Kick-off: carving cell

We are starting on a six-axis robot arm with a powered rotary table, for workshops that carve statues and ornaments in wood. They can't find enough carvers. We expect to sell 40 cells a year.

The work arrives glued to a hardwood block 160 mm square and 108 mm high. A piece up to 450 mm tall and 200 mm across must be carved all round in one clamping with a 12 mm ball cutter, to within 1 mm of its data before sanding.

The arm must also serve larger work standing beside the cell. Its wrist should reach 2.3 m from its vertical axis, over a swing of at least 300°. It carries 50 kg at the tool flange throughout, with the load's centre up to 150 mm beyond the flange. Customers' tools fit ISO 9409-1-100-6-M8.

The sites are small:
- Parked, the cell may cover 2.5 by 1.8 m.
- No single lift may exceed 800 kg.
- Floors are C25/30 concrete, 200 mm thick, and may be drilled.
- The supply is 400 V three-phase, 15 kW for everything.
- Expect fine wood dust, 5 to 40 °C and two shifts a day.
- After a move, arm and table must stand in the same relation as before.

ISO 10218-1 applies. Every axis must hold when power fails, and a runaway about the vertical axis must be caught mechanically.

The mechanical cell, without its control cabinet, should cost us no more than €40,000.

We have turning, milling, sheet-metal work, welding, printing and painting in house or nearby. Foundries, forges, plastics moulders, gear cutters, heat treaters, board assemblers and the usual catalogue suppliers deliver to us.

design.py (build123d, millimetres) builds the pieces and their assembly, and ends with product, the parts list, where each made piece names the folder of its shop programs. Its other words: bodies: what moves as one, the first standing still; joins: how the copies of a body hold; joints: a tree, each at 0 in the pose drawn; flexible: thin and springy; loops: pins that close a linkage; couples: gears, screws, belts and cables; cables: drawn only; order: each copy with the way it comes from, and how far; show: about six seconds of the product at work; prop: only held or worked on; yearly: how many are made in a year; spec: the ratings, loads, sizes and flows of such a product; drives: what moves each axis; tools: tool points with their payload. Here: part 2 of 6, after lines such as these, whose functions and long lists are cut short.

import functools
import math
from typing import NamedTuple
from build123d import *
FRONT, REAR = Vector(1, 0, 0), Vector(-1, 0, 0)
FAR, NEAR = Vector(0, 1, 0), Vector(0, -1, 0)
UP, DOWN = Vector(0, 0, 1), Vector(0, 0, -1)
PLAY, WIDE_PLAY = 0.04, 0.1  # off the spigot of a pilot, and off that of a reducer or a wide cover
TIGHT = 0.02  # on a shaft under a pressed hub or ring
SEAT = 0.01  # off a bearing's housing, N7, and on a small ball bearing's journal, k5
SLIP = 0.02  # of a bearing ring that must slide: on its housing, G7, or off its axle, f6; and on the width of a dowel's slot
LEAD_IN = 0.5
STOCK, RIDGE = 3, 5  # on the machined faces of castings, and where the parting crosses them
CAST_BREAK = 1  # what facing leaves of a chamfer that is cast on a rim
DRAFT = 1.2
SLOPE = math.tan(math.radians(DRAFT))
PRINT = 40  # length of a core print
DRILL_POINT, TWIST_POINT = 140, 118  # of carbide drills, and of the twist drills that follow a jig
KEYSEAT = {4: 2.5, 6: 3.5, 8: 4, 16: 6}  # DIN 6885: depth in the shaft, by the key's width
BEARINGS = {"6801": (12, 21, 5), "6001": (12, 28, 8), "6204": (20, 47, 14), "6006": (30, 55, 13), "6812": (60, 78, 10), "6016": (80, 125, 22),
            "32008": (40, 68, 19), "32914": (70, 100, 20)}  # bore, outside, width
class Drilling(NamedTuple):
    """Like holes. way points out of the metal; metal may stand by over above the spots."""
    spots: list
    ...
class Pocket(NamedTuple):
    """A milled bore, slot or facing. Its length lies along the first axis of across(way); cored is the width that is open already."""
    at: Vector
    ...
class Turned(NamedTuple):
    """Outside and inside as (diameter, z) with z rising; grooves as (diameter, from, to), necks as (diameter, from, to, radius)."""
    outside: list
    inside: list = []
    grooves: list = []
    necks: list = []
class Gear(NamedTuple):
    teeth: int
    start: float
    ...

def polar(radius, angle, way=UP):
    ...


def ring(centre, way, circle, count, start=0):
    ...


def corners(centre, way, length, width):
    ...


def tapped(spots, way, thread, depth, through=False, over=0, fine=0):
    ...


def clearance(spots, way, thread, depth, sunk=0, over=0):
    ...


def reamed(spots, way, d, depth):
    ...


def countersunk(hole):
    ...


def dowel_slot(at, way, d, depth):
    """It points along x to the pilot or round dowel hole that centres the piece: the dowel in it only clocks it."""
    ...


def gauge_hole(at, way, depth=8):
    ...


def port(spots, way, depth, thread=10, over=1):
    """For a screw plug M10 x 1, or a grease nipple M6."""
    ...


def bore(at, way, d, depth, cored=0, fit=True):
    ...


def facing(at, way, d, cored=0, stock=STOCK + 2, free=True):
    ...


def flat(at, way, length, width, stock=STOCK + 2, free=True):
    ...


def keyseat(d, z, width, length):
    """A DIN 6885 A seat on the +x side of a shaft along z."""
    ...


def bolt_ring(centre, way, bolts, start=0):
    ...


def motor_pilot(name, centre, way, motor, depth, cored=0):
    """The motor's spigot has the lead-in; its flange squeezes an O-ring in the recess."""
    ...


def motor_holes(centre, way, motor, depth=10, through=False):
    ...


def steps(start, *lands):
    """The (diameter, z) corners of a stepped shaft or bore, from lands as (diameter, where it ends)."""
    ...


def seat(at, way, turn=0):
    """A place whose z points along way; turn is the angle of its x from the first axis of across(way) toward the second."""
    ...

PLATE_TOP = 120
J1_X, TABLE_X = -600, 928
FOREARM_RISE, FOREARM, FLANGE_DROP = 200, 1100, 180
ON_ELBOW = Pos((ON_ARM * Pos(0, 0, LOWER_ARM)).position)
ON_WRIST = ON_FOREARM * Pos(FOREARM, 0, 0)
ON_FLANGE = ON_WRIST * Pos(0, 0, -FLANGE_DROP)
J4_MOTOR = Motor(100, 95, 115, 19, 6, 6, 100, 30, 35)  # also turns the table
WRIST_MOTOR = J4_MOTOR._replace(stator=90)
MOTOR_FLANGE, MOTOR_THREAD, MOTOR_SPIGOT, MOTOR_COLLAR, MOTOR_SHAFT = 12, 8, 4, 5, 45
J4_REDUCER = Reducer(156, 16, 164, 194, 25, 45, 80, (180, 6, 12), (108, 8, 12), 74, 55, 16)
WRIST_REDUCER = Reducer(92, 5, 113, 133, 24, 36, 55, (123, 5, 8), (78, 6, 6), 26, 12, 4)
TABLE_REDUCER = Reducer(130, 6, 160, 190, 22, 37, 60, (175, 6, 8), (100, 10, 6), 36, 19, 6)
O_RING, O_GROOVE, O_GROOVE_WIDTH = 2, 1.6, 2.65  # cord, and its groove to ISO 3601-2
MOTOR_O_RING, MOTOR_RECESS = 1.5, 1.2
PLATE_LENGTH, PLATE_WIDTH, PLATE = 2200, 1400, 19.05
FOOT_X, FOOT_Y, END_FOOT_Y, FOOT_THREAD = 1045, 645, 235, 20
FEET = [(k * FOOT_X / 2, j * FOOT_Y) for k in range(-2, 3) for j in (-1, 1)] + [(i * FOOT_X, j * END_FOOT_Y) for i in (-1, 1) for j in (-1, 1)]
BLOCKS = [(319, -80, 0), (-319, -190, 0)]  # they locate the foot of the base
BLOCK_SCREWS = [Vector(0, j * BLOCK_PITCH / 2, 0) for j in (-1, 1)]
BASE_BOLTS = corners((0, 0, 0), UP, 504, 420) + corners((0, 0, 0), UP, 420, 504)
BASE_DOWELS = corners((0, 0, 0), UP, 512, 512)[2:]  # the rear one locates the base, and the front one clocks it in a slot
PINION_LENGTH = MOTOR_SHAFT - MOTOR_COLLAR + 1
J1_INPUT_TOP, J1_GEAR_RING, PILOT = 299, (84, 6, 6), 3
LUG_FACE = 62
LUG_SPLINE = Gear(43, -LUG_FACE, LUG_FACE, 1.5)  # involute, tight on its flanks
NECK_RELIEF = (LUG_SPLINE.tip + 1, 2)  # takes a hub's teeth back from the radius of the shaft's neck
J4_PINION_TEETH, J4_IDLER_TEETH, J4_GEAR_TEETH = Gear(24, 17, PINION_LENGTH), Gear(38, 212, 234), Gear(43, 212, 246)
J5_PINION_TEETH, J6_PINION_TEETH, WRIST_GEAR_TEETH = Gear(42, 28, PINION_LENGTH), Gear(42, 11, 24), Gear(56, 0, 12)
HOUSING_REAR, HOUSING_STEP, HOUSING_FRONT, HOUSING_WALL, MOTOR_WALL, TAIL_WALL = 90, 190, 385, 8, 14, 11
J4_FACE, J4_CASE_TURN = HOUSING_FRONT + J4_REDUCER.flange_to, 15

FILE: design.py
J4_IDLER_AT = Vector(HOUSING_STEP, 0, FOREARM_RISE + J4_GEAR_TEETH.radius + J4_IDLER_TEETH.radius)
J4_MOTOR_AT = J4_IDLER_AT + UP * (J4_IDLER_TEETH.radius + J4_PINION_TEETH.radius)
WRIST_MOTOR_ANGLES = (166, 14)  # J5 on the near side, J6 on the far side
WRIST_MOTORS_AT = [Vector(HOUSING_REAR, 0, FOREARM_RISE) + polar(J5_PINION_TEETH.radius + WRIST_GEAR_TEETH.radius, a, FRONT) for a in WRIST_MOTOR_ANGLES]
GEAR_BOX_ROWS = [(HOUSING_REAR + CAST_BREAK, 149, 150, 300, 16), (150, 149, 150, 298, 16), (300, 88, 150, 272, 30)]  # x, half width, z from and to, corner
TOP_BOX_ROWS = [(HOUSING_STEP - 4, 79, 230, 422, 16), (246, 79, 230, 421, 16), (278, 68, 230, 406, 16)]
BARREL_D, HOUSING_RIM = 208, RIDGE + CAST_BREAK
BARREL = [(0, HOUSING_REAR - STOCK), (146, HOUSING_REAR - STOCK), (150, 140), (188, 200), (BARREL_D, 290), (214, 296), (214, 330), (BARREL_D, 336),
          (BARREL_D, HOUSING_FRONT - CAST_BREAK), (BARREL_D - 2 * HOUSING_RIM, HOUSING_FRONT + RIDGE), (0, HOUSING_FRONT + RIDGE)]
BARREL_ROOM = [(0, HOUSING_REAR + TAIL_WALL), (128, HOUSING_REAR + TAIL_WALL), (132, 142), (170, 202), (190, 292), (190, 352), (158, 364), (158, HOUSING_FRONT + PRINT), (0, HOUSING_FRONT + PRINT + 2)]
J4_BEARING_X, (J4_JOURNAL, J4_BEARING_D, J4_BEARING_WIDTH) = J4_GEAR_TEETH.end, BEARINGS["6016"]
BEARING_WEB = [(J4_BEARING_D - 2 * STOCK, J4_BEARING_X), (142, J4_BEARING_X), (146, 257), (228, 257), (228, 268), (J4_BEARING_D - 2 * STOCK, 268)]  # carries the J4 shaft beside its gear
AXLE_SPIGOT, AXLE_SEAT_X = 14, HOUSING_STEP + MOTOR_WALL
AXLE_RIB, AXLE_RIB_WIDTH = [(95, 262, 4), (AXLE_SEAT_X + STOCK, 262, 4), (AXLE_SEAT_X + STOCK, 312, 4), (95, 312, 4)], 44  # holds the idler's axle
AXLE_CHANNEL, AXLE_CHANNEL_WIDTH = [(44, 269, 4), (HOUSING_STEP - RIDGE, 269, 4), (HOUSING_STEP - RIDGE, 310, 4), (44, 310, 4)], 28  # leads a driver to the axle's screw
LUG_OUTLINE, LUG_WIDTH, LUG_EYE_D = [(38, -42, 4), (225, 130, 4), (100, 160, 4), (60, 125, 30), (-42, 38, 4)], 112, 120
LUG_ROOM = [(75, 12, 8), (215, 140, 8), (125, 160, 8), (25, 72, 8)]
# Two gussets carry the motor wall down the sides of the lug, and spread the pull of its back over the gear box
LUG_GUSSETS, LUG_GUSSET = [(j * y, z, 0) for j in (-1, 1) for y, z in [(40, 85), (125, 170)][::j]], 18
LUG_SLANT = math.degrees(math.atan2(LUG_OUTLINE[1][1] - LUG_OUTLINE[0][1], LUG_OUTLINE[1][0] - LUG_OUTLINE[0][0]))
LUG_BUFFER_WAY = polar(1, LUG_SLANT - 90, FAR)
LUG_BUFFER = Vector(LUG_OUTLINE[0][0], 0, LUG_OUTLINE[0][1]) + polar(95, LUG_SLANT, FAR)
SIDE_BOSS, SIDE_BOSS_D, SIDE_BOSS_REACH = Vector(215, 0, 205), 36, 133
TAIL_RING = (44, 4, 4)
GEAR_PLUG_AT = Vector(TOP_BOX_ROWS[-1][0], 0, J4_MOTOR_AT.Z)  # fills the oil bath; screws that reach it go in with sealant
# With the forearm level, 5.4 L of ISO VG 68 reach the level port and the idler's teeth, and leave a third of the room to air.
OIL_LEVEL, OIL_DRAIN = Vector(140, GEAR_BOX_ROWS[0][1], 248), Vector(76, LUG_WIDTH / 2, 30)
BREATHER_AT = Vector(146, 110, 297)  # ahead of the pinion's spray, and above the oil through J3's range
BREATHER, BREATHER_FLATS = Turned(steps(-9, (10, 8), (15, 18)), steps(-9, (4, 10))), 14
HOUSING_CUTS = {
    "J4 face": facing((HOUSING_FRONT, 0, FOREARM_RISE), FRONT, 216, 150),
    "J4 bore": bore((HOUSING_FRONT, 0, FOREARM_RISE), FRONT, J4_REDUCER.body, 26, 150),
    "J4 bearing seat": bore((BEARING_WEB[-1][1], 0, FOREARM_RISE), FRONT, J4_BEARING_D + SLIP, BEARING_WEB[-1][1] - J4_BEARING_X + 1, 110),
    "oil holes": Drilling(ring((BEARING_WEB[-1][1], 0, FOREARM_RISE), FRONT, 150, 2, 90), FRONT, 11, 14),
    "J4 threads": tapped(*bolt_ring((HOUSING_FRONT, 0, FOREARM_RISE), FRONT, J4_REDUCER.case_ring, J4_CASE_TURN), 17),
    "plug thread": tapped([GEAR_PLUG_AT], FRONT, 24, 14, through=True, over=3, fine=1.5),
    "wrist motor face": flat((HOUSING_REAR, 0, 239), REAR, 326, 138, stock=8, free=False),  # it ends above the root of the lug
    "J4 motor face": flat(J4_MOTOR_AT, REAR, J4_MOTOR.square + 6, J4_MOTOR.square + 6, stock=6, free=False),
    **motor_pilot("J4", J4_MOTOR_AT, REAR, J4_MOTOR, MOTOR_WALL + STOCK + 1, 70),
    "J4 motor threads": motor_holes(J4_MOTOR_AT, REAR, J4_MOTOR, MOTOR_WALL + 1, through=True),
    "axle seat": Pocket(Vector(AXLE_SEAT_X, 0, J4_MOTOR_AT.Z - 17), REAR, 90, 124, 45, 6, disc=90),
    "axle washer seat": Drilling([J4_IDLER_AT + REAR * (RIDGE + 2)], REAR, 12, RIDGE + 4, counterbore=23, sunk=RIDGE + 2),
    "axle hole": reamed([J4_IDLER_AT], REAR, AXLE_SPIGOT, MOTOR_WALL + 1)._replace(over=RIDGE + 1),
    "tail bearing seat": bore((HOUSING_REAR, 0, FOREARM_RISE), REAR, BEARINGS["6001"][1] + SLIP, TAIL_WALL + 1),
    "tail cap threads": tapped(*bolt_ring((HOUSING_REAR, 0, FOREARM_RISE), REAR, TAIL_RING), TAIL_WALL, through=True),
    "buffer thread": tapped([LUG_BUFFER], LUG_BUFFER_WAY, 8, 14),
    "near lug face": facing(NEAR * LUG_FACE, NEAR, LUG_EYE_D + 6, 46, free=False),
    "far lug face": facing(FAR * LUG_FACE, FAR, LUG_EYE_D + 6, 46, free=False),
    "shaft bore": bore(NEAR * LUG_FACE, NEAR, LUG_SPLINE.hub_bore, 2 * LUG_FACE + STOCK + 1, 46),
    "neck relief": bore(NEAR * LUG_FACE, NEAR, *NECK_RELIEF, 54, fit=False),
    "oil level port": port([OIL_LEVEL], FAR, 13),
    "oil drain port": port([OIL_DRAIN], FAR, 18),
    "breather port": port([BREATHER_AT], UP, 24)._replace(point=TWIST_POINT),
    "clip thread": tapped([SIDE_BOSS + FAR * SIDE_BOSS_REACH], FAR, 6, 12),
    "J4 gauge hole": gauge_hole((HOUSING_FRONT - 12, 0, FOREARM_RISE - BARREL_D / 2), DOWN),
}
for at, axis in zip(WRIST_MOTORS_AT, ("J5", "J6")):
    HOUSING_CUTS |= {
        f"{axis} pinion room": bore(at, REAR, WRIST_MOTOR.pilot - 1, MOTOR_SHAFT + 5, fit=False),
        **motor_pilot(axis, at, REAR, WRIST_MOTOR, MOTOR_SPIGOT + 2, WRIST_MOTOR.pilot - 2),
        f"{axis} motor threads": motor_holes(at, REAR, WRIST_MOTOR, MOTOR_WALL + 3, through=True),
    }
MOTOR_BED = [(40, J4_MOTOR_AT.Z - 55, 4), (HOUSING_STEP - STOCK, J4_MOTOR_AT.Z - 55, 4), (HOUSING_STEP - STOCK, 400, 4), (40, 400, 4)]  # the J4 motor lies in it

# ---------------------------------------------------------------- gears and shafts of the wrist drive
CROSS_X = -110  # the cross axis at the root of the wrist fork
LARGE_MITRE, SMALL_MITRE = (2.5, 28, 25, 50, 46, 30, 8), (2, 18, 13, 30, 24, 12, 4)  # module, teeth, toe and back from the apex, hub, bore, key
SET_SCREW = (4, 6)  # ISO 4026, in each mitre gear and pulley
SHAFT_SHIM, MITRE_SHIM = (12.1, 18), (12.1, 15)  # the packs take the thrust of the small mitre gears and set their mesh
MITRE_SHAFT_END, MITRE_KEY_AT, SMALL_KEY = 12, 21.5, (4, 16)  # the first two from the apex
TUBE_SEAL, CENTRE_SEAL = (40, 56, 8), (14, 22, 4)  # they keep the oil out of the forearm
# Two O-rings shut the keyways that would let it by: one on the J4 shaft's nose, in the plain bore beyond the reducer's keyway, and one behind the J5 gear's key.
J4_NOSE_D, J4_NOSE_END, J4_NOSE_GROOVE = 50, HOUSING_FRONT + 17, HOUSING_FRONT + 10
J4_PLAIN_BORE = ((J4_NOSE_D, J4_REDUCER.flange_to - 5), (66, J4_REDUCER.flange_to - 1))  # the seal's land, and the relief in which the keyway ends
GLAND_D, GLAND_DEPTH, GLAND_CORD, GLAND_WASHER = 38, 7.5, 5, (30.1, 42, 1)  # the gland is wider than the keyway's corners, and the circlip holds its washer
J4_SHAFT_X, J5_GEAR_X, J6_GEAR_X, TUBE_X, TAIL_BEARING_X = 139, 124, 106, 120, 93
J5_HUB, J6_HUB = 26, (-4, 13)
J4_PINION = Turned(steps(0, (36, J4_PINION_TEETH.start), (J4_PINION_TEETH.tip, PINION_LENGTH)), steps(0, (J4_MOTOR.shaft, PINION_LENGTH)))
J5_PINION = Turned(steps(0, (36, J5_PINION_TEETH.start), (J5_PINION_TEETH.tip, PINION_LENGTH)), steps(0, (WRIST_MOTOR.shaft, PINION_LENGTH)))
J6_PINION = Turned(steps(0, (36, J6_PINION_TEETH.start), (J6_PINION_TEETH.tip, J6_PINION_TEETH.end), (36, PINION_LENGTH)), J5_PINION.inside)
J4_IDLER_BEARINGS = (J4_IDLER_TEETH.start, J4_IDLER_TEETH.end - 8)
J4_IDLER = Turned(steps(J4_IDLER_TEETH.start, (J4_IDLER_TEETH.tip, J4_IDLER_TEETH.end)),
                  steps(J4_IDLER_TEETH.start, (BEARINGS["6001"][1] - SEAT, J4_IDLER_BEARINGS[0] + 8), (23, J4_IDLER_BEARINGS[1]), (BEARINGS["6001"][1] - SEAT, J4_IDLER_TEETH.end)))
IDLER_AXLE = Turned(steps(AXLE_SEAT_X - 6, (AXLE_SPIGOT - SLIP, AXLE_SEAT_X), (26, AXLE_SEAT_X + 5), (16, J4_IDLER_TEETH.start), (12 - SLIP, J4_IDLER_TEETH.end + 3)),
                    [], [(11.5, J4_IDLER_TEETH.end, J4_IDLER_TEETH.end + 1.1)])
IDLER_AXLE_CUTS = {"end thread": tapped([UP * IDLER_AXLE.outside[0][1]], DOWN, 6, 12)}
J5_GEAR = Turned(steps(0, (WRIST_GEAR_TEETH.tip, WRIST_GEAR_TEETH.end), (TUBE_SEAL[0], J5_HUB - 1), (36, J5_HUB)),
                 steps(0, (GLAND_WASHER[1] + 1, GLAND_WASHER[2]), (GLAND_D, GLAND_DEPTH), (30, J5_HUB)))
J6_GEAR = Turned(steps(J6_HUB[0], (22, 0), (WRIST_GEAR_TEETH.tip, WRIST_GEAR_TEETH.end), (22, J6_HUB[1])), steps(J6_HUB[0], (12, J6_HUB[1])))
TUBE_REAR_BEARING_X, J6_CIRCLIP_X = J5_GEAR_X + J5_HUB, J6_GEAR_X + J6_HUB[0]
J4_SHAFT = Turned(steps(J4_SHAFT_X, (66, J4_GEAR_TEETH.start), (J4_GEAR_TEETH.tip, J4_BEARING_X), (J4_JOURNAL + TIGHT, J4_BEARING_X + J4_BEARING_WIDTH),
                        (62, J4_FACE - J4_REDUCER.length), (J4_REDUCER.bore + TIGHT, HOUSING_FRONT), (J4_NOSE_D - PLAY, J4_NOSE_END)),
                  steps(J4_SHAFT_X, (TUBE_SEAL[1], J4_SHAFT_X + TUBE_SEAL[2]), (BEARINGS["6006"][1] + SLIP, TUBE_REAR_BEARING_X + 15), (38.1, J4_NOSE_END)),
                  [(J4_NOSE_D - 2 * O_GROOVE, J4_NOSE_GROOVE, J4_NOSE_GROOVE + O_GROOVE_WIDTH)])
J4_SHAFT_CUTS = {"reducer keyseat": keyseat(J4_REDUCER.bore, 368, 16, 28)}
MITRE_APEX = FOREARM + CROSS_X  # the long shafts' z is the forearm's x
TUBE_BEARING_X = MITRE_APEX - LARGE_MITRE[3] - BEARINGS["6006"][2]
TUBE_END, TUBE_BORE, CENTRE_D = MITRE_APEX - SMALL_MITRE[3] - 1, 17.462, 15.875
# Both long shafts are located at their mitre gears. The outer rings of their rear bearings slide, as the aluminium round them grows more than they do.
TUBE_SHAFT = Turned(steps(TUBE_X, (30 + SEAT, TUBE_REAR_BEARING_X + 13), (34.925, TUBE_BEARING_X), (30 + SEAT, TUBE_END)),
                    steps(TUBE_X, (CENTRE_SEAL[1], TUBE_X + CENTRE_SEAL[2]), (TUBE_BORE, TUBE_END - 5), (BEARINGS["6801"][1] - SEAT, TUBE_END)), [(28.6, J5_GEAR_X - 1.6, J5_GEAR_X)])  # groove: DIN 471
TUBE_SHAFT_CUTS = {"gear keyseat": keyseat(30, J5_GEAR_X + GLAND_DEPTH + 9, 8, 18), "mitre keyseat": keyseat(30, TUBE_END - 12, 8, 14)}
CENTRE_SHAFT = Turned(steps(TAIL_BEARING_X, (12 + SEAT, J6_GEAR_X + J6_HUB[1]), (CENTRE_SEAL[0], TUBE_X + 8), (CENTRE_D, TUBE_END - 11), (14.5, TUBE_END - 5), (12 + SEAT, MITRE_APEX - MITRE_SHAFT_END)),
                      [], [(11.5, J6_CIRCLIP_X - 1.1, J6_CIRCLIP_X)])
CENTRE_SHAFT_CUTS = {"gear keyseat": keyseat(12, J6_GEAR_X + sum(J6_HUB) / 2, *SMALL_KEY), "mitre keyseat": keyseat(12, MITRE_APEX - MITRE_KEY_AT, *SMALL_KEY)}
# Two bushes in the tube cut the centre shaft's span to 420 mm: it runs to 2250 rpm, and neither shaft whirls under 6000.
STEADY_BUSH, STEADY_DEPTH = (CENTRE_D + 0.06, 19.05, 19), 220
STEADY_BUSHES_X = (TUBE_X + STEADY_DEPTH - STEADY_BUSH[2], TUBE_END - STEADY_DEPTH)
STEADY_SEATS = {f"{name} bush seat": Drilling([UP * x], way, 18.5, STEADY_DEPTH, full=STEADY_DEPTH, ream=STEADY_BUSH[1], point=TWIST_POINT)
                for name, x, way in (("rear", TUBE_X, DOWN), ("front", TUBE_END, UP))}
CIRCLIPS = {30: (28.6, 38, 1.5), 12: (11.5, 17, 1)}  # DIN 471
TAIL_CAP = Turned(steps(-2, (BEARINGS["6001"][1] - 2 * PLAY, 0), (56, 4)), steps(-2, (22, -0.5)))
TAIL_CAP_CUTS = {"screw holes": clearance(*bolt_ring(UP * 4, UP, TAIL_RING), 4)}

# ---------------------------------------------------------------- forearm: x from the elbow, about its own axis
ADAPTER_X, WRIST_X = -195, -168  # from the wrist centre
FOREARM_END, FOREARM_FLANGE, FOREARM_BORE, FOREARM_THROAT = FOREARM + ADAPTER_X, 14, 112, 88
FOREARM_SKIN = [(0, J4_FACE - PILOT - RIDGE), (168, J4_FACE - PILOT - RIDGE), (168, J4_FACE + FOREARM_FLANGE + 2), (134, J4_FACE + FOREARM_FLANGE + 5), (128, J4_FACE + 24), (128, 770), (132, 790), (146, 812), (146, 826), (156, 834),
                (156, 866), (152, 870), (156, 874), (156, FOREARM_END + RIDGE), (0, FOREARM_END + RIDGE)]  # diameter, x
FOREARM_PADS = [[(495, 50, 2), (735, 50, 2), (728, 74, 4), (502, 74, 4)], [(J4_FACE + 8, -50, 2), (J4_FACE + 8, -88, 4), (484, -88, 8), (490, -50, 2)],
                [(515, -50, 2), (519, -70, 4), (571, -70, 4), (575, -50, 2)], [(685, -50, 2), (689, -69, 4), (741, -69, 4), (745, -50, 2)]]
FOREARM_PAD_WIDTH, FOREARM_WALL = 30, 8
# The core hollows the three pads that stand on the bare tube, so that they freeze with its wall
FOREARM_PAD_ROOMS = [[(x + i * FOREARM_WALL, z - math.copysign(FOREARM_WALL, z), r) for (x, z, r), i in zip(sorted(pad), (1, 1, -1, -1))] for pad in (FOREARM_PADS[0], *FOREARM_PADS[2:])]
CLIPS_X, CLIP_Y, CLIP, CLIP_REACH = (560, 740), 68, 1.5, 16  # P-clips for the spindle lead
COIL_RADIUS, COIL_PITCH = 32, 14  # that lead has two retractile lengths, which pay out 0.8 m for J4 and 0.9 m for J5 and J6, and keep it off the cutter
J4_COIL, WRIST_COIL = (ON_ELBOW * seat((262, 172, 242), FRONT, 180), 5.25), (ON_WRIST * seat((-55, 134, -36), DOWN, -90), 6)  # place and turns
ADAPTER_RING, ADAPTER_SPIGOT, WRIST_SPIGOT = (142, 6, 12), 118, 84
FOREARM_CUTS = {
    "J4 face": facing(FRONT * (J4_FACE - PILOT), REAR, 176, FOREARM_THROAT - 8),
    "J4 pilot": bore(FRONT * (J4_FACE - PILOT), REAR, J4_REDUCER.output, PILOT, FOREARM_THROAT - 8),
    "front face": facing(FRONT * FOREARM_END, FRONT, 164, 104),
    "front pilot": bore(FRONT * FOREARM_END, FRONT, ADAPTER_SPIGOT, 10, 104),
    "adapter threads": tapped(*bolt_ring(FRONT * FOREARM_END, FRONT, ADAPTER_RING, 15), 14),
    "J4 threads": tapped(*bolt_ring(FRONT * J4_FACE, REAR, J4_REDUCER.output_ring), 21),
    "J4 gauge hole": gauge_hole((J4_FACE + 35, 0, FOREARM_PADS[1][1][1]), DOWN),
    "clip threads": tapped([(x, CLIP_Y, 0) for x in CLIPS_X], FAR, 6, 12, through=True),
}
ADAPTER_LENGTH = WRIST_X - ADAPTER_X
ADAPTER_SHOULDER = TUBE_BEARING_X - FOREARM_END
# A clamp ring holds the bearing that locates both long shafts against that shoulder; its outer ring stands proud of the adapter, so that the screws nip it
CLAMP_FACE, CLAMP_NIP, CLAMP_D, CLAMP_BORE, CLAMP_RING = ADAPTER_SHOULDER + BEARINGS["6006"][2], 0.1, 76, 49, (65, 4, 4)
ADAPTER_END = CLAMP_FACE - CLAMP_NIP
ADAPTER = Turned(steps(-8, (ADAPTER_SPIGOT - WIDE_PLAY, 0), (156, 15), (140, ADAPTER_LENGTH), (WRIST_SPIGOT - PLAY, ADAPTER_END)),
                 steps(-8, (96, 10), (48, ADAPTER_SHOULDER), (BEARINGS["6006"][1] - SEAT, ADAPTER_END)),
                 [(WRIST_SPIGOT - 2 * O_GROOVE, ADAPTER_LENGTH + 2.5, ADAPTER_LENGTH + 2.5 + O_GROOVE_WIDTH)])
WRIST_BOLT_CIRCLE, WRIST_BOLT_ANGLES = 126, [pole + a for pole in (90, 270) for a in (-27, -9, 9, 27)]
ADAPTER_CUTS = {
    "bolt holes": clearance(*bolt_ring(UP * ADAPTER_LENGTH, UP, ADAPTER_RING, 15), ADAPTER_LENGTH, sunk=13),
    "wrist threads": tapped([UP * ADAPTER_LENGTH + polar(WRIST_BOLT_CIRCLE / 2, a) for a in WRIST_BOLT_ANGLES], UP, 6, 14),
    "clamp threads": tapped(*bolt_ring(UP * ADAPTER_END, UP, CLAMP_RING, 45), 11),
}

# ---------------------------------------------------------------- wrist body, about the wrist centre
WRIST_NECK = [(0, WRIST_X - RIDGE), (142, WRIST_X - RIDGE), (142, -155), (138, -152.5), (109, -149.5), (100, -142), (90, -130), (88, CROSS_X), (0, CROSS_X)]  # diameter, x
WRIST_FLANGE = 13
NECK_ROOM_D = 78
CROSS_BARREL = [(0, -77), (70, -75), (86, -68), (90, -58), (90, 54), (0, 54)]  # diameter, y
CROSS_ROOM = [(0, -66), (72, -66), (77, -64), (79, -56), (79, 40), (70, 46), (70, 105), (0, 107)]
WRIST_DRUM_D, DRUM_INSIDE, DRUM_FACE, DRUM_BORE = 180, 38, 100, 160
J5_FACE = 32  # the J5 reducer's output, toward the near side
J5_SEAT = J5_FACE + WRIST_REDUCER.flange_from
WRIST_DRUM = [(0, -DRUM_FACE - RIDGE), (WRIST_DRUM_D, -DRUM_FACE - RIDGE), (WRIST_DRUM_D, -50), (171, -DRUM_INSIDE), (0, -DRUM_INSIDE)]
DRUM_ROOM = [(0, -142), (154, -140), (154, -J5_SEAT - STOCK), (106, -J5_SEAT - STOCK), (106, -20), (68, -19), (68, 105), (0, 107)]
BELT_CHEEK_INSIDE, BELT_CHEEK_FACE, BELT_CHEEK_HEIGHT = 48, 66, 108
CARTRIDGE_D, CARTRIDGE_FLANGE, CARTRIDGE_RIM = 76, 96, 6
CARTRIDGE_SCREWS = [polar(43, a, FAR) for a in (90, 180, 270)]
BELT_COVER_SCREWS = [polar(46, a, FAR) for a in (-120, -40, 40, 120)]
STUB_END, STUB_FACE, STUB_FLANGE_D, STUB_RING = 25.9, 74, 36, (27, 4, 3)
PULLEY_TEETH, PULLEY_D, PULLEY_WIDTH, BELT_WIDTH, BELT_BACK = 36, 56.2, 20, 15, 1.8  # 5MGT; the belt pulls 150 N at J6's rated torque and 430 at its peak
IDLER_TEETH, IDLER_D, IDLER_THROW = 24, 37, 5  # an eccentric wheel inside the loop takes up 1.8 mm of belt; it is drawn at the start of its throw
IDLER_SCREW = Vector(CROSS_X / 2, BELT_CHEEK_FACE, (PULLEY_D - IDLER_D) / 2 + IDLER_THROW + 0.1)
WRIST_INLET, WRIST_OUTLET = Vector(CROSS_X - 12, 24, 47), Vector(0, -78, -WRIST_DRUM_D / 2)  # the grease enters behind the swing of J5, and passes the mitre gears, the cluster and the cup gear
WRIST_CUTS = {
    "flange face": facing(FRONT * WRIST_X, REAR, 154, 70),
    "flange pilot": bore(FRONT * WRIST_X, REAR, WRIST_SPIGOT, 9, 70),
    **{f"{name} head seat": Pocket(Vector(WRIST_X + WRIST_FLANGE, 0, z), REAR, 260, 80, 40, 6.5, disc=80) for name, z in (("upper", 90.5), ("lower", -90.5))},
    "bolt holes": clearance([FRONT * WRIST_X + polar(WRIST_BOLT_CIRCLE / 2, a, FRONT) for a in WRIST_BOLT_ANGLES], REAR, 6, WRIST_FLANGE),
    "drum face": facing(NEAR * DRUM_FACE, NEAR, WRIST_DRUM_D + 8, 148),
    "drum bore": bore(NEAR * DRUM_FACE, NEAR, DRUM_BORE, DRUM_FACE - J5_SEAT - STOCK - 1, 148),
    "reducer seat": bore(NEAR * (J5_SEAT + STOCK + 1), NEAR, DRUM_BORE, STOCK + 1, 100, fit=False),
    "gear groove": Pocket(NEAR * J5_SEAT, NEAR, DRUM_BORE, DRUM_BORE, DRUM_BORE / 2, 7, island=WRIST_REDUCER.flange),
    "reducer bore": bore(NEAR * J5_SEAT, NEAR, WRIST_REDUCER.body, 19, 100),
    "reducer threads": tapped(*bolt_ring(NEAR * J5_SEAT, NEAR, WRIST_REDUCER.case_ring), 11),
    "cover threads": tapped(ring(NEAR * DRUM_FACE, NEAR, 168, 8, 22.5), NEAR, 4, 10),
    "stub seat": facing((CROSS_X, -STUB_FACE, 0), NEAR, STUB_FLANGE_D + 2, free=False),
    "stub threads": tapped(*bolt_ring((CROSS_X, -STUB_FACE, 0), NEAR, STUB_RING, 60), 8, through=True),
    "stub hole": reamed([(CROSS_X, -STUB_FACE, 0)], NEAR, 16, 10),
    "cheek face": flat((CROSS_X / 2, BELT_CHEEK_FACE, 0), FAR, 240, BELT_CHEEK_HEIGHT + 10, stock=8),
    "support bearing seat": bore(FAR * BELT_CHEEK_FACE, FAR, BEARINGS["6812"][1] - SEAT, BEARINGS["6812"][2], 62),
    "cartridge flange room": bore((CROSS_X, BELT_CHEEK_FACE, 0), FAR, CARTRIDGE_FLANGE + 1, CARTRIDGE_RIM, 64, fit=False),
    "cartridge bore": bore((CROSS_X, BELT_CHEEK_FACE - CARTRIDGE_RIM, 0), FAR, CARTRIDGE_D, 20, 64),
    "cartridge threads": tapped([s + Vector(CROSS_X, BELT_CHEEK_FACE - CARTRIDGE_RIM, 0) for s in CARTRIDGE_SCREWS], FAR, 4, 9),
    "idler thread": tapped([IDLER_SCREW], FAR, 5, 10),
    "belt cover threads": tapped([s + FAR * BELT_CHEEK_FACE for s in BELT_COVER_SCREWS], FAR, 4, 10),
    "grease inlet": tapped([WRIST_INLET], UP, 10, 12, through=True, over=1, fine=1),
    "grease outlet": tapped([WRIST_OUTLET], DOWN, 10, 11, through=True, over=1, fine=1),
    "J5 gauge hole": gauge_hole((BELT_CHEEK_HEIGHT / 2, (BELT_CHEEK_INSIDE + BELT_CHEEK_FACE) / 2, 0), FRONT),
}
WRIST_COVER_HEIGHT = 15
WRIST_COVER = Turned([*steps(-7, (DRUM_BORE - WIDE_PLAY, 0), (WRIST_DRUM_D, 4)), (178, 7), (158, 7), (142, WRIST_COVER_HEIGHT)],
                     steps(-7, (150, 3), (BEARINGS["6001"][1] - SEAT, 11), (22, 12)), [(DRUM_BORE - 2 * O_GROOVE, -5, -5 + O_GROOVE_WIDTH)])
WRIST_COVER_CUTS = {"screw holes": clearance([(s.X, s.Z, 7) for s in WRIST_CUTS["cover threads"].spots], UP, 4, 7, sunk=3.5)}
CLUSTER_TEETH, CUP_TEETH = Gear(34, 50, 63), Gear(76, 51, 63)  # z runs from the middle plane toward the near side
CLUSTER_BEARINGS = (26, 58)
CLUSTER = Turned(steps(CLUSTER_BEARINGS[0], (30 + TIGHT, CLUSTER_TEETH.start), (CLUSTER_TEETH.tip, CLUSTER_TEETH.end)),
                 steps(CLUSTER_BEARINGS[0], (BEARINGS["6801"][1] - SEAT, CLUSTER_BEARINGS[0] + 5), (18, CLUSTER_BEARINGS[1]), (BEARINGS["6801"][1] - SEAT, CLUSTER_TEETH.end)))
CLUSTER_CUTS = {"mitre keyseat": keyseat(30, 40.5, 8, 18)}
STUB = Turned(steps(STUB_END, (12 - SLIP, CLUSTER_TEETH.end), (14.5, 65), (16 + TIGHT, STUB_FACE), (STUB_FLANGE_D, STUB_FACE + 3)))  # the cluster slides on with its bearings

STUB_CUTS = {"end thread": tapped([UP * STUB_END], DOWN, 5, 13), "screw holes": clearance(*bolt_ring(UP * (STUB_FACE + 3), UP, STUB_RING, 60), 3)}
STUB_WASHER = (5.3, 14.5, 1.2)
CUP_HUB_END, KEY_WASHER = 101, (12.1, 36, 1)  # the bearing holds a washer against hub and key
CUP_GEAR = Turned(steps(CUP_TEETH.start, (CUP_TEETH.tip, CUP_TEETH.end), (145, 96), (46, CUP_HUB_END)), steps(CUP_TEETH.start, (136, 90), (30, CUP_HUB_END)))
J5_INPUT = Turned(steps(52, (12 + SEAT, 87), (20, 88), (33, 90), (30 + TIGHT, CUP_HUB_END), (12 + SEAT, 111)))
CUP_KEY = (8, 11)  # square-ended, so that it bears over the whole of the short hub
J5_INPUT_KEYSEAT = {"reducer keyseat": keyseat(12, 69, 4, 28)}
J5_INPUT_CUTS = J5_INPUT_KEYSEAT | {"gear keyseat": keyseat(33, 97, CUP_KEY[0], 2 * CUP_KEY[1])._replace(depth=KEYSEAT[CUP_KEY[0]] + 1.5)}  # its round end lies in the collar
J6_FACE = 163  # the J6 reducer's output, below the wrist centre
J6_BEARING_TOP = 50
J6_INPUT = Turned(steps(MITRE_SHAFT_END, (12 + SEAT, 30), (18, J6_BEARING_TOP), (20 + SEAT, J6_BEARING_TOP + 14), (24, J6_FACE - WRIST_REDUCER.length), (12 + SEAT, 144)))
J6_INPUT_CUTS = {"mitre keyseat": keyseat(12, MITRE_KEY_AT, *SMALL_KEY), "reducer keyseat": keyseat(12, 126, 4, 28)}
CROSS_BEARINGS, PULLEY_Y = (31, 58), 67
CROSS_SHAFT = Turned(steps(MITRE_SHAFT_END, (12 + SEAT, CROSS_BEARINGS[0] + 8), (15.875, CROSS_BEARINGS[1]), (12 + SEAT, 87)))
CROSS_SHAFT_CUTS = {"mitre keyseat": keyseat(12, MITRE_KEY_AT, *SMALL_KEY), "pulley keyseat": keyseat(12, PULLEY_Y + PULLEY_WIDTH / 2, *SMALL_KEY)}
CROSS_SEATS = steps(CROSS_BEARINGS[0], (BEARINGS["6001"][1] - SEAT, CROSS_BEARINGS[0] + 8), (23, CROSS_BEARINGS[1]), (BEARINGS["6001"][1] - SEAT, BELT_CHEEK_FACE))
CARTRIDGE = Turned(steps(CROSS_BEARINGS[0], (38, 46), (CARTRIDGE_D - PLAY, BELT_CHEEK_FACE - CARTRIDGE_RIM), (CARTRIDGE_FLANGE, BELT_CHEEK_FACE)), CROSS_SEATS,
                   [(CARTRIDGE_D - 2 * O_GROOVE, 53, 53 + O_GROOVE_WIDTH)])
CARTRIDGE_CUTS = {"screw holes": clearance([(s.X, s.Z, BELT_CHEEK_FACE) for s in CARTRIDGE_SCREWS], UP, 4, CARTRIDGE_RIM)}
TILT_FAR, TRUNNION_NOSE, TRUNNION_RING = 44, 41, (49, 4, 4)
TRUNNION = Turned(steps(CROSS_BEARINGS[0], (TRUNNION_NOSE - PLAY, TILT_FAR), (65, 56), (60 + TIGHT, BELT_CHEEK_FACE)), CROSS_SEATS, [(TRUNNION_NOSE - 2 * O_GROOVE, 39, 39 + O_GROOVE_WIDTH)])
TRUNNION_CUTS = {"screw holes": clearance(*bolt_ring(UP * BELT_CHEEK_FACE, UP, TRUNNION_RING, 45), 22, sunk=5)}
IDLER_HUB = Turned(steps(0, (24, 6), (27, 16), (24, 20)))
IDLER_ROLLER = Turned(steps(2, (IDLER_D + 4, 3), (IDLER_D, 19), (IDLER_D + 4, 20)), steps(2, (24.1, 5.95), (27.1, 16.05), (24.1, 20)))  # its flanges guide the belt
IDLER_CUTS = {"screw hole": clearance([(IDLER_THROW, 0, 20)], UP, 5, 20, sunk=6), "spanner hole": Drilling([Vector(-7, 0, 20)], UP, 3, 5)}
PULLEY_THREAD = (PULLEY_WIDTH / 2 + 5, PULLEY_D, 12)  # as for a mitre gear: back, hub, bore
BELT_COVER_HEIGHT, BELT_ROOM_WIDTH = 27, 70
BELT_COVER_CUTS = {  # z runs from the cheek toward the far side
    "belt room": Pocket(Vector(CROSS_X / 2, 0, 0), DOWN, BELT_ROOM_WIDTH - CROSS_X, BELT_ROOM_WIDTH, BELT_ROOM_WIDTH / 2, BELT_COVER_HEIGHT - 4),
    "idler room": bore((IDLER_SCREW.X, -IDLER_SCREW.Z, 0), DOWN, 54, BELT_COVER_HEIGHT - 4, fit=False),
    "front screw holes": clearance([(s.X, s.Z, BELT_COVER_HEIGHT) for s in BELT_COVER_SCREWS], UP, 4, BELT_COVER_HEIGHT, sunk=10),
    "rear screw holes": clearance([(s.X + CROSS_X, s.Z, BELT_COVER_HEIGHT) for s in CARTRIDGE_SCREWS], UP, 4, BELT_COVER_HEIGHT, sunk=15.5),
    "clip thread": tapped([(CROSS_X + 10, 43, BELT_COVER_HEIGHT)], UP, 6, 12),
}
BELT_COVER_EDGE = 3

# ---------------------------------------------------------------- tilting housing, flange and spindle
TILT_HUB_D = 120
TILT_WEB = [(i * x, z, r) for i in (-1, 1) for x, z, r in [(58, 0, 4), (56, -22, 20), (36, -64, 50), (61, -107, 8), (61, -123, 4)][::-i]]
J6_SEAT = J6_FACE - WRIST_REDUCER.flange_to
TILT_BELL = [(0, 20), (74, 20), (82, 48), (82, 66), (88, 80), (100, 91), (118, 101), (138, 108), (143, 112), (143, J6_SEAT + RIDGE), (0, J6_SEAT + RIDGE)]  # diameter, depth
TILT_ROOM = [(0, -22), (36, -22), (42, -16), (42, 70), (56, 84), (60, 110), (106, 110), (106, J6_SEAT + PRINT), (0, J6_SEAT + PRINT + 2)]
J5_BOLTS = [s for s in ring((0, 0, 0), UP, WRIST_REDUCER.output_ring[0], 12) if abs(s.X) > 1]  # the lowest, which would run into the mitre gears' room, and the one opposite are left out
TILT_RECESS, TILT_RECESS_DEPTH, J6_GAUGE_WAY = Vector(58, 3, -62), 24, polar(1, 67.5)
TILT_CUTS = {
    "J6 face": facing(DOWN * J6_SEAT, DOWN, 150, 100),
    "J6 bore": bore(DOWN * J6_SEAT, DOWN, WRIST_REDUCER.body, 20, 52),
    "J6 threads": tapped(*bolt_ring(DOWN * J6_SEAT, DOWN, WRIST_REDUCER.case_ring), 11),
    "input bearing seat": bore(DOWN * 80, DOWN, BEARINGS["6204"][1] - SEAT, 80 - J6_BEARING_TOP, 38),
    "J5 face": facing(NEAR * (J5_FACE + PILOT), NEAR, WRIST_DRUM_D + 6, stock=24, free=False),
    "J5 pilot": bore(NEAR * (J5_FACE + PILOT), NEAR, WRIST_REDUCER.output, PILOT),
    "J5 threads": tapped([(s.X, -J5_FACE, s.Y) for s in J5_BOLTS], NEAR, 6, 14),
    # Before the trunnion goes in, an anvil passes its bore and this hole, and backs the J5 reducer's input while the shaft is pressed in
    "anvil hole": Drilling([NEAR * J5_FACE], NEAR, 24, 16),
    "trunnion face": facing(FAR * TILT_FAR, FAR, TILT_HUB_D + 6, free=False),
    "trunnion bore": bore(FAR * TILT_FAR, FAR, TRUNNION_NOSE, TILT_FAR),
    "trunnion threads": tapped(*bolt_ring(FAR * TILT_FAR, FAR, TRUNNION_RING, 45), 10),
    "front recess": Pocket(TILT_RECESS, FRONT, 54, 52, 10, TILT_RECESS_DEPTH),
    "grease inlet": port([UP * (TILT_HUB_D / 2)], UP, 40),
    "grease outlet": port([(TILT_RECESS.X - TILT_RECESS_DEPTH, 0, 6 - J6_BEARING_TOP)], FRONT, 16),
    "J5 gauge hole": gauge_hole((TILT_HUB_D / 2, 24, 0), FRONT),
    "J6 gauge hole": gauge_hole(J6_GAUGE_WAY * (TILT_BELL[-2][0] / 2) + DOWN * (J6_SEAT - 7), J6_GAUGE_WAY),
}
FLANGE_HEIGHT = FLANGE_DROP - J6_FACE
TOOL_RING, TOOL_RIM, TOOL_RECESS, TOOL_DOWEL = (100, 8, 6), 125, 63, polar(50, 0)  # ISO 9409-1-100-6-M8
TOOL_FLANGE = Turned(steps(0, (TOOL_RIM, FLANGE_HEIGHT + PILOT)), steps(0, (TOOL_RECESS, 6), (30, FLANGE_HEIGHT), (WRIST_REDUCER.output, FLANGE_HEIGHT + PILOT)))
TOOL_FLANGE_CUTS = {
    "screw holes": clearance(*bolt_ring((0, 0, 0), DOWN, WRIST_REDUCER.output_ring), FLANGE_HEIGHT, sunk=7),
    "tool threads": tapped(*bolt_ring((0, 0, 0), DOWN, TOOL_RING, 30), 12),
    "dowel hole": reamed([TOOL_DOWEL], DOWN, 8, 8),
    "J6 gauge hole": gauge_hole(J6_GAUGE_WAY * (TOOL_FLANGE.outside[0][0] / 2) + UP * (FLANGE_HEIGHT / 2), J6_GAUGE_WAY),
}
BRACKET_X, BRACKET_LENGTH, BRACKET_WIDTH, BRACKET_HEIGHT, BRACKET_CORNER = -24, 164, 116, 13, 12
SPINDLE_BOLTS = corners((-32, 0, 0), UP, 120, 98)
BRACKET_CUTS = {
    "spigot": Pocket(UP * 4, UP, 260, 260, 130, 4, fit=True, island=TOOL_RECESS - PLAY),
    "dowel slot": dowel_slot(TOOL_DOWEL, UP, 8, 9),
    "spindle threads": tapped(SPINDLE_BOLTS, UP, 6, BRACKET_HEIGHT, through=True),
    "clip thread": tapped([(16, BRACKET_WIDTH / 2, -BRACKET_HEIGHT / 2 - 1.5)], FAR, 6, 12),  # the clip passes 1 mm below the tool flange's rim
    "screw holes": clearance(*bolt_ring(DOWN * BRACKET_HEIGHT, DOWN, TOOL_RING, 30), BRACKET_HEIGHT, sunk=9),
}
SPINDLE_WIDTH, SPINDLE_HEIGHT, SPINDLE_FROM, SPINDLE_TO, SPINDLE_FAN, SPINDLE_FOOT = 82, 90, -122, 38, 20, 7
ON_SPINDLE = ON_FLANGE * Pos(0, 0, -BRACKET_HEIGHT - SPINDLE_HEIGHT / 2)
SPINDLE_NOSE = (56, 22)  # diameter, length
SPINDLE_TIP, COLLET_THREAD = -174, 30  # DIN 6499 ER25: a cone of 16 degrees from 25 mm, and the mini nut's M30 x 1
SPINDLE_ROTOR = Turned(steps(SPINDLE_TIP, (COLLET_THREAD, -100), (48, 0), (20, 25)), [(25, SPINDLE_TIP), (17.4, SPINDLE_TIP + 27)])
SPINDLE_FLATS = 27  # for the spanner that holds the shaft
CUTTER_D, CUTTER_FROM, CUTTER_TO = 12, -212, -150
COLLET = [(d, SPINDLE_TIP + z) for d, z in ((CUTTER_D - TIGHT, -10), (21, -10), (25.7, -6), (25.7, -2.5), (18.25, 24), (CUTTER_D - TIGHT, 24))]
COLLET_NUT = Turned(steps(SPINDLE_TIP - 10, (35, SPINDLE_TIP + 10)), [*COLLET[1:3], *steps(SPINDLE_TIP - 6, (COLLET_THREAD, SPINDLE_TIP + 10))])

# ---------------------------------------------------------------- rotary table
PEDESTAL_FOOT, PEDESTAL, PEDESTAL_WALL, PEDESTAL_CORNER, COLUMN = 416, 330.2, 9.525, 20, 355
ON_PEDESTAL = Pos(TABLE_X, 0, PLATE_TOP)
ON_PEDESTAL_TOP = ON_PEDESTAL * Pos(0, 0, 2 * PLATE + COLUMN)
PEDESTAL_BOLTS = [Vector(-186, j * 160, 0) for j in (-1, 1)]
# Two dowels keep the table's place. Their holes are reamed through foot and plate together, with the screws tight; a screw in its thread draws each before the pedestal is lifted
PEDESTAL_DOWELS = [Vector(-186, j * 188, 0) for j in (-1, 1)]
PEDESTAL_DOWEL, PEDESTAL_DOWEL_CUTS = Turned(steps(0, (12, 35))), {"pull-out thread": tapped([UP * 35], UP, 6, 10)}
PEDESTAL_SCREWS, SUNK_HEAD = [Vector(x, j * 188, 0) for x in (-100, 20, 140) for j in (-1, 1)], 26.9  # ISO 10642 M12, flush
ON_COLUMN = ON_PEDESTAL * Pos(0, 0, PLATE)
HAND_HOLE, HAND_HOLE_D, HAND_COVER_D, HAND_COVER_RING = Vector(0, PEDESTAL / 2, 160), 140, 180, (160, 6, 4)  # reaches the motor's plug; its cover carries the socket
COLUMN_CUTS = {
    "hand hole": bore(HAND_HOLE, FAR, HAND_HOLE_D, PEDESTAL_WALL + 1, fit=False),
    "cover threads": tapped(*bolt_ring(HAND_HOLE, FAR, HAND_COVER_RING, 45), PEDESTAL_WALL, through=True),
}
TABLE_GAUGE = polar(172, 45)
PEDESTAL_EYES = ring((0, 0, 0), UP, 390, 2, -45)
TABLE_SPIGOT, TABLE_HOUSING_TOP, TABLE_MOTOR_Z, TABLE_RING = 170, 34, -8, (222, 10, 6)
TABLE_FACE = TABLE_HOUSING_TOP + TABLE_REDUCER.flange_to
TABLE_HOUSING = Turned(steps(TABLE_MOTOR_Z, (TABLE_SPIGOT - 1, 0), (250, TABLE_HOUSING_TOP)),
                       steps(TABLE_MOTOR_Z, (J4_MOTOR.recess, TABLE_MOTOR_Z + MOTOR_RECESS), (J4_MOTOR.pilot, 9), (TABLE_REDUCER.body, TABLE_HOUSING_TOP)))
TABLE_HOUSING_CUTS = {
    "bolt holes": clearance(*bolt_ring(UP * TABLE_HOUSING_TOP, UP, TABLE_RING), TABLE_HOUSING_TOP, sunk=11),
    "reducer threads": tapped(*bolt_ring(UP * TABLE_HOUSING_TOP, UP, TABLE_REDUCER.case_ring), 13),
    "motor threads": motor_holes(UP * TABLE_MOTOR_Z, DOWN, J4_MOTOR),
    **{f"grease {name}": port([polar(TABLE_HOUSING.outside[-1][0] / 2, a) + UP * 8], polar(1, a), 50)._replace(point=TWIST_POINT) for name, a in (("inlet", 30), ("outlet", 150))},
}
PEDESTAL_TOP_CUTS = {
    "housing threads": tapped(*bolt_ring((0, 0, 0), UP, TABLE_RING), PLATE, through=True),
    "eye threads": tapped(PEDESTAL_EYES, UP, 8, PLATE, through=True),
    "gauge hole": gauge_hole(TABLE_GAUGE, UP, 12),
}
PEDESTAL_FOOT_CUTS = {
    "bolt holes": clearance([s + UP * PLATE for s in PEDESTAL_BOLTS], UP, 12, PLATE),
    "dowel holes": reamed([s + UP * PLATE for s in PEDESTAL_DOWELS], UP, 12, PLATE + 1),
}
ON_FACEPLATE = ON_PEDESTAL_TOP * Pos(0, 0, TABLE_FACE - PILOT)
FACEPLATE_D = 374  # across its eight corners
SKIRT_D, SKIRT_WALL, SKIRT_HEIGHT = 228.6, 6.35, 31
CHUCK_D, CHUCK_HEIGHT, CHUCK_BORE, CHUCK_RING = 315, 78, 90, (260, 10, 4)
FACEPLATE_CUTS = {
    "pilot": bore((0, 0, 0), DOWN, TABLE_REDUCER.output, PILOT),
    "bolt holes": clearance(*bolt_ring(UP * PLATE, UP, TABLE_REDUCER.output_ring), PLATE, sunk=10.5),
    "chuck threads": tapped(*bolt_ring(UP * PLATE, UP, CHUCK_RING, 45), PLATE, through=True),
    "gauge hole": gauge_hole(TABLE_GAUGE + UP * PLATE, UP, PLATE + 1),
}
ON_CHUCK = ON_FACEPLATE * Pos(0, 0, PLATE)
CHUCK_HOLES = clearance(*bolt_ring(UP * CHUCK_HEIGHT, UP, CHUCK_RING, 45), CHUCK_HEIGHT, sunk=13)
BLANK, BLANK_HEIGHT = 160, 108  # the square block under the statue
JAW_WIDTH, JAW_SLOT, JAW_TOP, JAW_END = 36, 14, CHUCK_HEIGHT + 8, 166
SOFT_JAW_WIDTH, SOFT_JAW_HEIGHT, SOFT_JAW_LENGTH, SOFT_JAW_WALL, SOFT_JAW_CORNER = 104, 62, 62, 14, 2
SOFT_JAW_CUTS = {
    "step": Pocket(Vector(SOFT_JAW_WALL + 35, 0, SOFT_JAW_HEIGHT), UP, 70, SOFT_JAW_WIDTH + 26, 11, SOFT_JAW_HEIGHT - SOFT_JAW_WALL),
    "screw holes": clearance([(x, 0, SOFT_JAW_WALL) for x in (28, 50)], UP, 10, SOFT_JAW_WALL),
}
ON_JAWS = [ON_CHUCK * Rot(0, 0, 90 * k) for k in range(4)]
STATUE_TURN = 20
TENON_D, TENON_LENGTH = 60, 40
STATUE_ROWS = [(0, 6, 118, 104), (30, 5, 116, 102), (60, 2, 106, 92), (100, -2, 98, 84), (140, 0, 88, 76), (175, 4, 74, 66), (215, 6, 72, 66), (260, 8, 78, 70),
               (310, 8, 84, 70), (360, 8, 82, 62), (400, 10, 66, 50), (425, 12, 38, 34)]  # z, x of the middle, half width, half depth
STATUE_FORMS = [((16, -8, 454), (38, 44, (0, 0, 90))), ((-2, -28, 326), (60, 54, (0, 0, 90))), ((76, -4, 330), (36, 76, (0, -4, 180))), ((-62, -8, 326), (30, 68, (0, 12, 0))),
                ((66, -24, 256), (28, 56, (0, 0, 180))), ((-24, -46, 394), (18, 46, (0, 78, 0))), ((-6, -42, 228), (42, 52, (0, 0, 90))), ((50, -64, 60), (38, 30, (0, 0, 90))),
                ((-8, -34, 440), (17, 14, (0, 0, 90))), ((-4, -12, 52), (102, 17, (6, 5, 90))), ((-10, -12, 92), (92, 17, (9, 7, 90))), ((-8, -10, 132), (83, 17, (12, 8, 90)))]  # middle, radii and tilt: head, belly, sleeves, hand, sash, foot, chin, hems
SPARE_HOLES = [(-195, j * 232, 0) for j in (-1, 1)] + [(467, j * 533, 0) for j in (-1, 1)] + [(460 + 60 * k, j * 172, 0) for k in range(5) for j in (-1, 1)]
PLATE_HOLES = {
    "foot threads": tapped([(x, y, 0) for x, y in FEET], UP, FOOT_THREAD, PLATE, through=True),
    "base threads": tapped([s + FRONT * J1_X for s in BASE_BOLTS], UP, 20, PLATE, through=True),
    "base dowel holes": reamed([s + FRONT * J1_X for s in BASE_DOWELS], UP, 16, PLATE + 1),
    "pedestal dowel holes": reamed([s + FRONT * TABLE_X for s in PEDESTAL_DOWELS], UP, 12, PLATE + 1),
    "block threads": tapped([Vector(b) + s + FRONT * J1_X for b in BLOCKS for s in BLOCK_SCREWS], UP, 10, PLATE, through=True),
    "pedestal and spare threads": tapped([s + FRONT * TABLE_X for s in PEDESTAL_BOLTS + PEDESTAL_SCREWS] + SPARE_HOLES, UP, 12, PLATE, through=True),
}
PLATE_CUTS = {title: countersunk(cut) for title, cut in PLATE_HOLES.items()}
PLATE_CUTS |= {f"{title}, from below": Drilling([s + DOWN * PLATE for s in cut.spots], DOWN, cut.d, 3, countersink=cut.countersink) for title, cut in PLATE_CUTS.items()}


# ---------------------------------------------------------------- features
ABOUT_X, ABOUT_Y, ABOUT_Z = seat((0, 0, 0), FRONT, 90), seat((0, 0, 0), FAR), Location()


def revolved(profile, place=ABOUT_Z, mode=Mode.ADD):
    """Revolves (diameter, height) corners about the z of place."""
    axis = Plane(place)
    with BuildSketch(Plane(place * Plane.XZ.location)) as half:
        Polygon(*anticlockwise([(d / 2, z) for d, z in profile]), align=None)
    revolve(half.sketch, Axis(axis.origin, axis.z_dir), mode=mode)


def soft_revolved(profile, place=ABOUT_Z, radius=4, mode=Mode.ADD):
    """The same for a casting: its corners are rounded as far as the lands beside them allow."""
    points, outline = [Vector(d / 2, z) for d, z in profile], []
    for before, corner, after in zip(points[-1:] + points, points, points[1:] + points):
        a, b = corner - before, after - corner
        bend = a.get_angle(b)
        outline.append((corner.X, corner.Y, min(radius, 0.45 * min(a.length, b.length) / math.tan(math.radians(bend / 2))) if corner.X and bend > 20 else 0))
    revolve(rounded(outline, Plane(place * Plane.XZ.location)), Axis(place), mode=mode)


def blend(radius):
    """Fillets the seam between the last feature and what was there."""
    fillet(edges(Select.NEW), radius)


def anticlockwise(points):
    area = sum(a[0] * b[1] - a[1] * b[0] for a, b in zip(points, points[1:] + points[:1]))
    return points if area > 0 else points[::-1]


def rounded(outline, plane=Plane.XY):
    """A sketch from (u, v, corner radius) corners."""
    with BuildSketch(plane) as sketch:
        Polygon(*anticlockwise([(u, v) for u, v, _ in outline]), align=None)
        for u, v, radius in outline:
            if radius:
                fillet(sketch.vertices().sort_by_distance((u, v, 0))[0], radius)
    return sketch.sketch


def slab(outline, width, edge, y=0):
    """A side outline (x, z, corner radius), drawn to both sides of the parting y with draft and rounded edges."""
    with BuildPart() as part:
        extrude(rounded([(x, z, max(r, edge + SLOPE * width / 2 + 1)) for x, z, r in outline], Plane.XZ.offset(-y)), width / 2, taper=DRAFT)
        if edge:
            fillet(part.faces().sort_by(Axis.Y)[0].edges(), edge)
        mirror(about=Plane.XZ.offset(-y))
    return part.part


def ridged(at, way, pull=FAR):
    """Gives an end face its draft, to both sides of the parting that crosses it."""
    for side in (pull, -pull):
        split(bisect_by=Plane(at, z_dir=way + side * SLOPE), keep=Keep.BOTTOM)


def boss(d, start, end, parting=0, edge=2):
    """The profile of a round boss with draft from its parting."""
    first, last = (d - 2 * SLOPE * abs(z - parting) for z in (start, end))
    return [(0, start), (first - 2 * edge, start), (first, start + edge), (d, parting), (last, end - edge), (last - 2 * edge, end), (0, end)]


def beam(rows, wall=0):
    """A chamfered box section lofted along z, with draft from y = 0; with wall, the room inside it."""
    sections = []
    for z, x0, x1, y0, y1, cut in rows:
        x0, x1, y0, y1, cut = x0 + wall, x1 - wall, y0 + wall, y1 - wall, max(cut - wall / 2, 6)
        lean, blend = SLOPE * max(row[4] for row in rows), cut / 2
        far = [(x1, 0, 0), (x1 - lean, y1 - cut, blend), (x1 - lean - cut, y1, blend), (x0 + lean + cut, y1, blend), (x0 + lean, y1 - cut, blend)]
        near = [(x0, 0, 0), (x0 + lean, y0 + cut, blend), (x0 + lean + cut, y0, blend), (x1 - lean - cut, y0, blend), (x1 - lean, y0 + cut, blend)]
        sections.append(rounded(far + near, Plane.XY.offset(z)))
    with BuildPart() as part:
        loft(sections, ruled=True)
    return part.part


def case(rows):
    """A rounded box section lofted along x, with draft from y = 0."""
    sections = []
    for x, half, z0, z1, corner in rows:
        lean = SLOPE * half
        sections.append(rounded([(0, z0, 0), (half, z0 + lean, corner), (half, z1 - lean, corner), (0, z1, 0), (-half, z1 - lean, corner), (-half, z0 + lean, corner)], Plane.YZ.offset(x)))
    with BuildPart() as part:
        loft(sections, ruled=True)
        ridged(FRONT * rows[0][0], REAR)
        ridged(FRONT * rows[-1][0], FRONT)
    return part.part


def case_room(rows, start, end):
    inner = [(x, half - HOUSING_WALL, z0 + HOUSING_WALL, z1 - HOUSING_WALL, corner - 6) for x, half, z0, z1, corner in rows]
    return case([(start, *inner[0][1:]), *inner[1:-1], (end, *inner[-1][1:])])


def hole_profile(hole):
    point = hole.d / 2 / math.tan(math.radians(hole.point / 2))
    mouth, deep = hole.counterbore or hole.thread or hole.ream, hole.sunk or hole.full
    upper = [(mouth, hole.over), (mouth, -deep), (hole.d, -deep)] if mouth else [(hole.d, hole.over)]
    if hole.countersink:
        upper[:1] = [(hole.countersink, 0), (upper[0][0], (upper[0][0] - hole.countersink) / 2)]
    return [(0, hole.over), *upper, (hole.d, -hole.depth), (0, -hole.depth - point)]


def cutter(cut):
    """What one hole or pocket takes away, below z = 0."""
    with BuildPart() as part:
        if isinstance(cut, Drilling):
            revolved(hole_profile(cut))
        elif cut.island:
            lead = [(cut.island, -LEAD_IN), (cut.island - 2 * LEAD_IN, 0)] if cut.fit else [(cut.island, 0)]
            revolved([*lead, (cut.width, 0), (cut.width, -cut.depth), (cut.island, -cut.depth)])
        elif cut.length == cut.width == 2 * cut.corner:
            lead = [(cut.width + 2 * LEAD_IN, 0), (cut.width, -LEAD_IN)] if cut.fit and cut.lead_in else [(cut.width, 0)]
            revolved([(0, 0), *lead, (cut.width, -cut.depth), (0, -cut.depth)])
        else:
            over = 0 if cut.disc or cut.fit else LEAD_IN
            with BuildSketch(Plane.XY.offset(over)):
                if min(cut.length, cut.width) == 2 * cut.corner:
                    SlotOverall(max(cut.length, cut.width), 2 * cut.corner, rotation=90 * (cut.width > cut.length))
                else:
                    RectangleRounded(cut.length, cut.width, cut.corner)
            extrude(amount=-cut.depth - over)
            if cut.fit:
                with BuildSketch():
                    SlotOverall(cut.length + 2 * LEAD_IN, cut.width + 2 * LEAD_IN)
                extrude(amount=-2 * LEAD_IN, taper=45)
    return part.part


def pointing(at, way):
    return seat(at, way) if max(map(abs, way)) > 0.9999 else Plane(at, UP if way.Y else FAR, way).location


def machined(cuts):
    """Takes the listed faces, bores and holes out of the part."""
    tools = []
    for cut in cuts.values():
        tool = cutter(cut)
        tools += [pointing(at, cut.way) * tool for at in (cut.spots if isinstance(cut, Drilling) else [cut.at])]
    if tools:
        add(tools, mode=Mode.SUBTRACT)
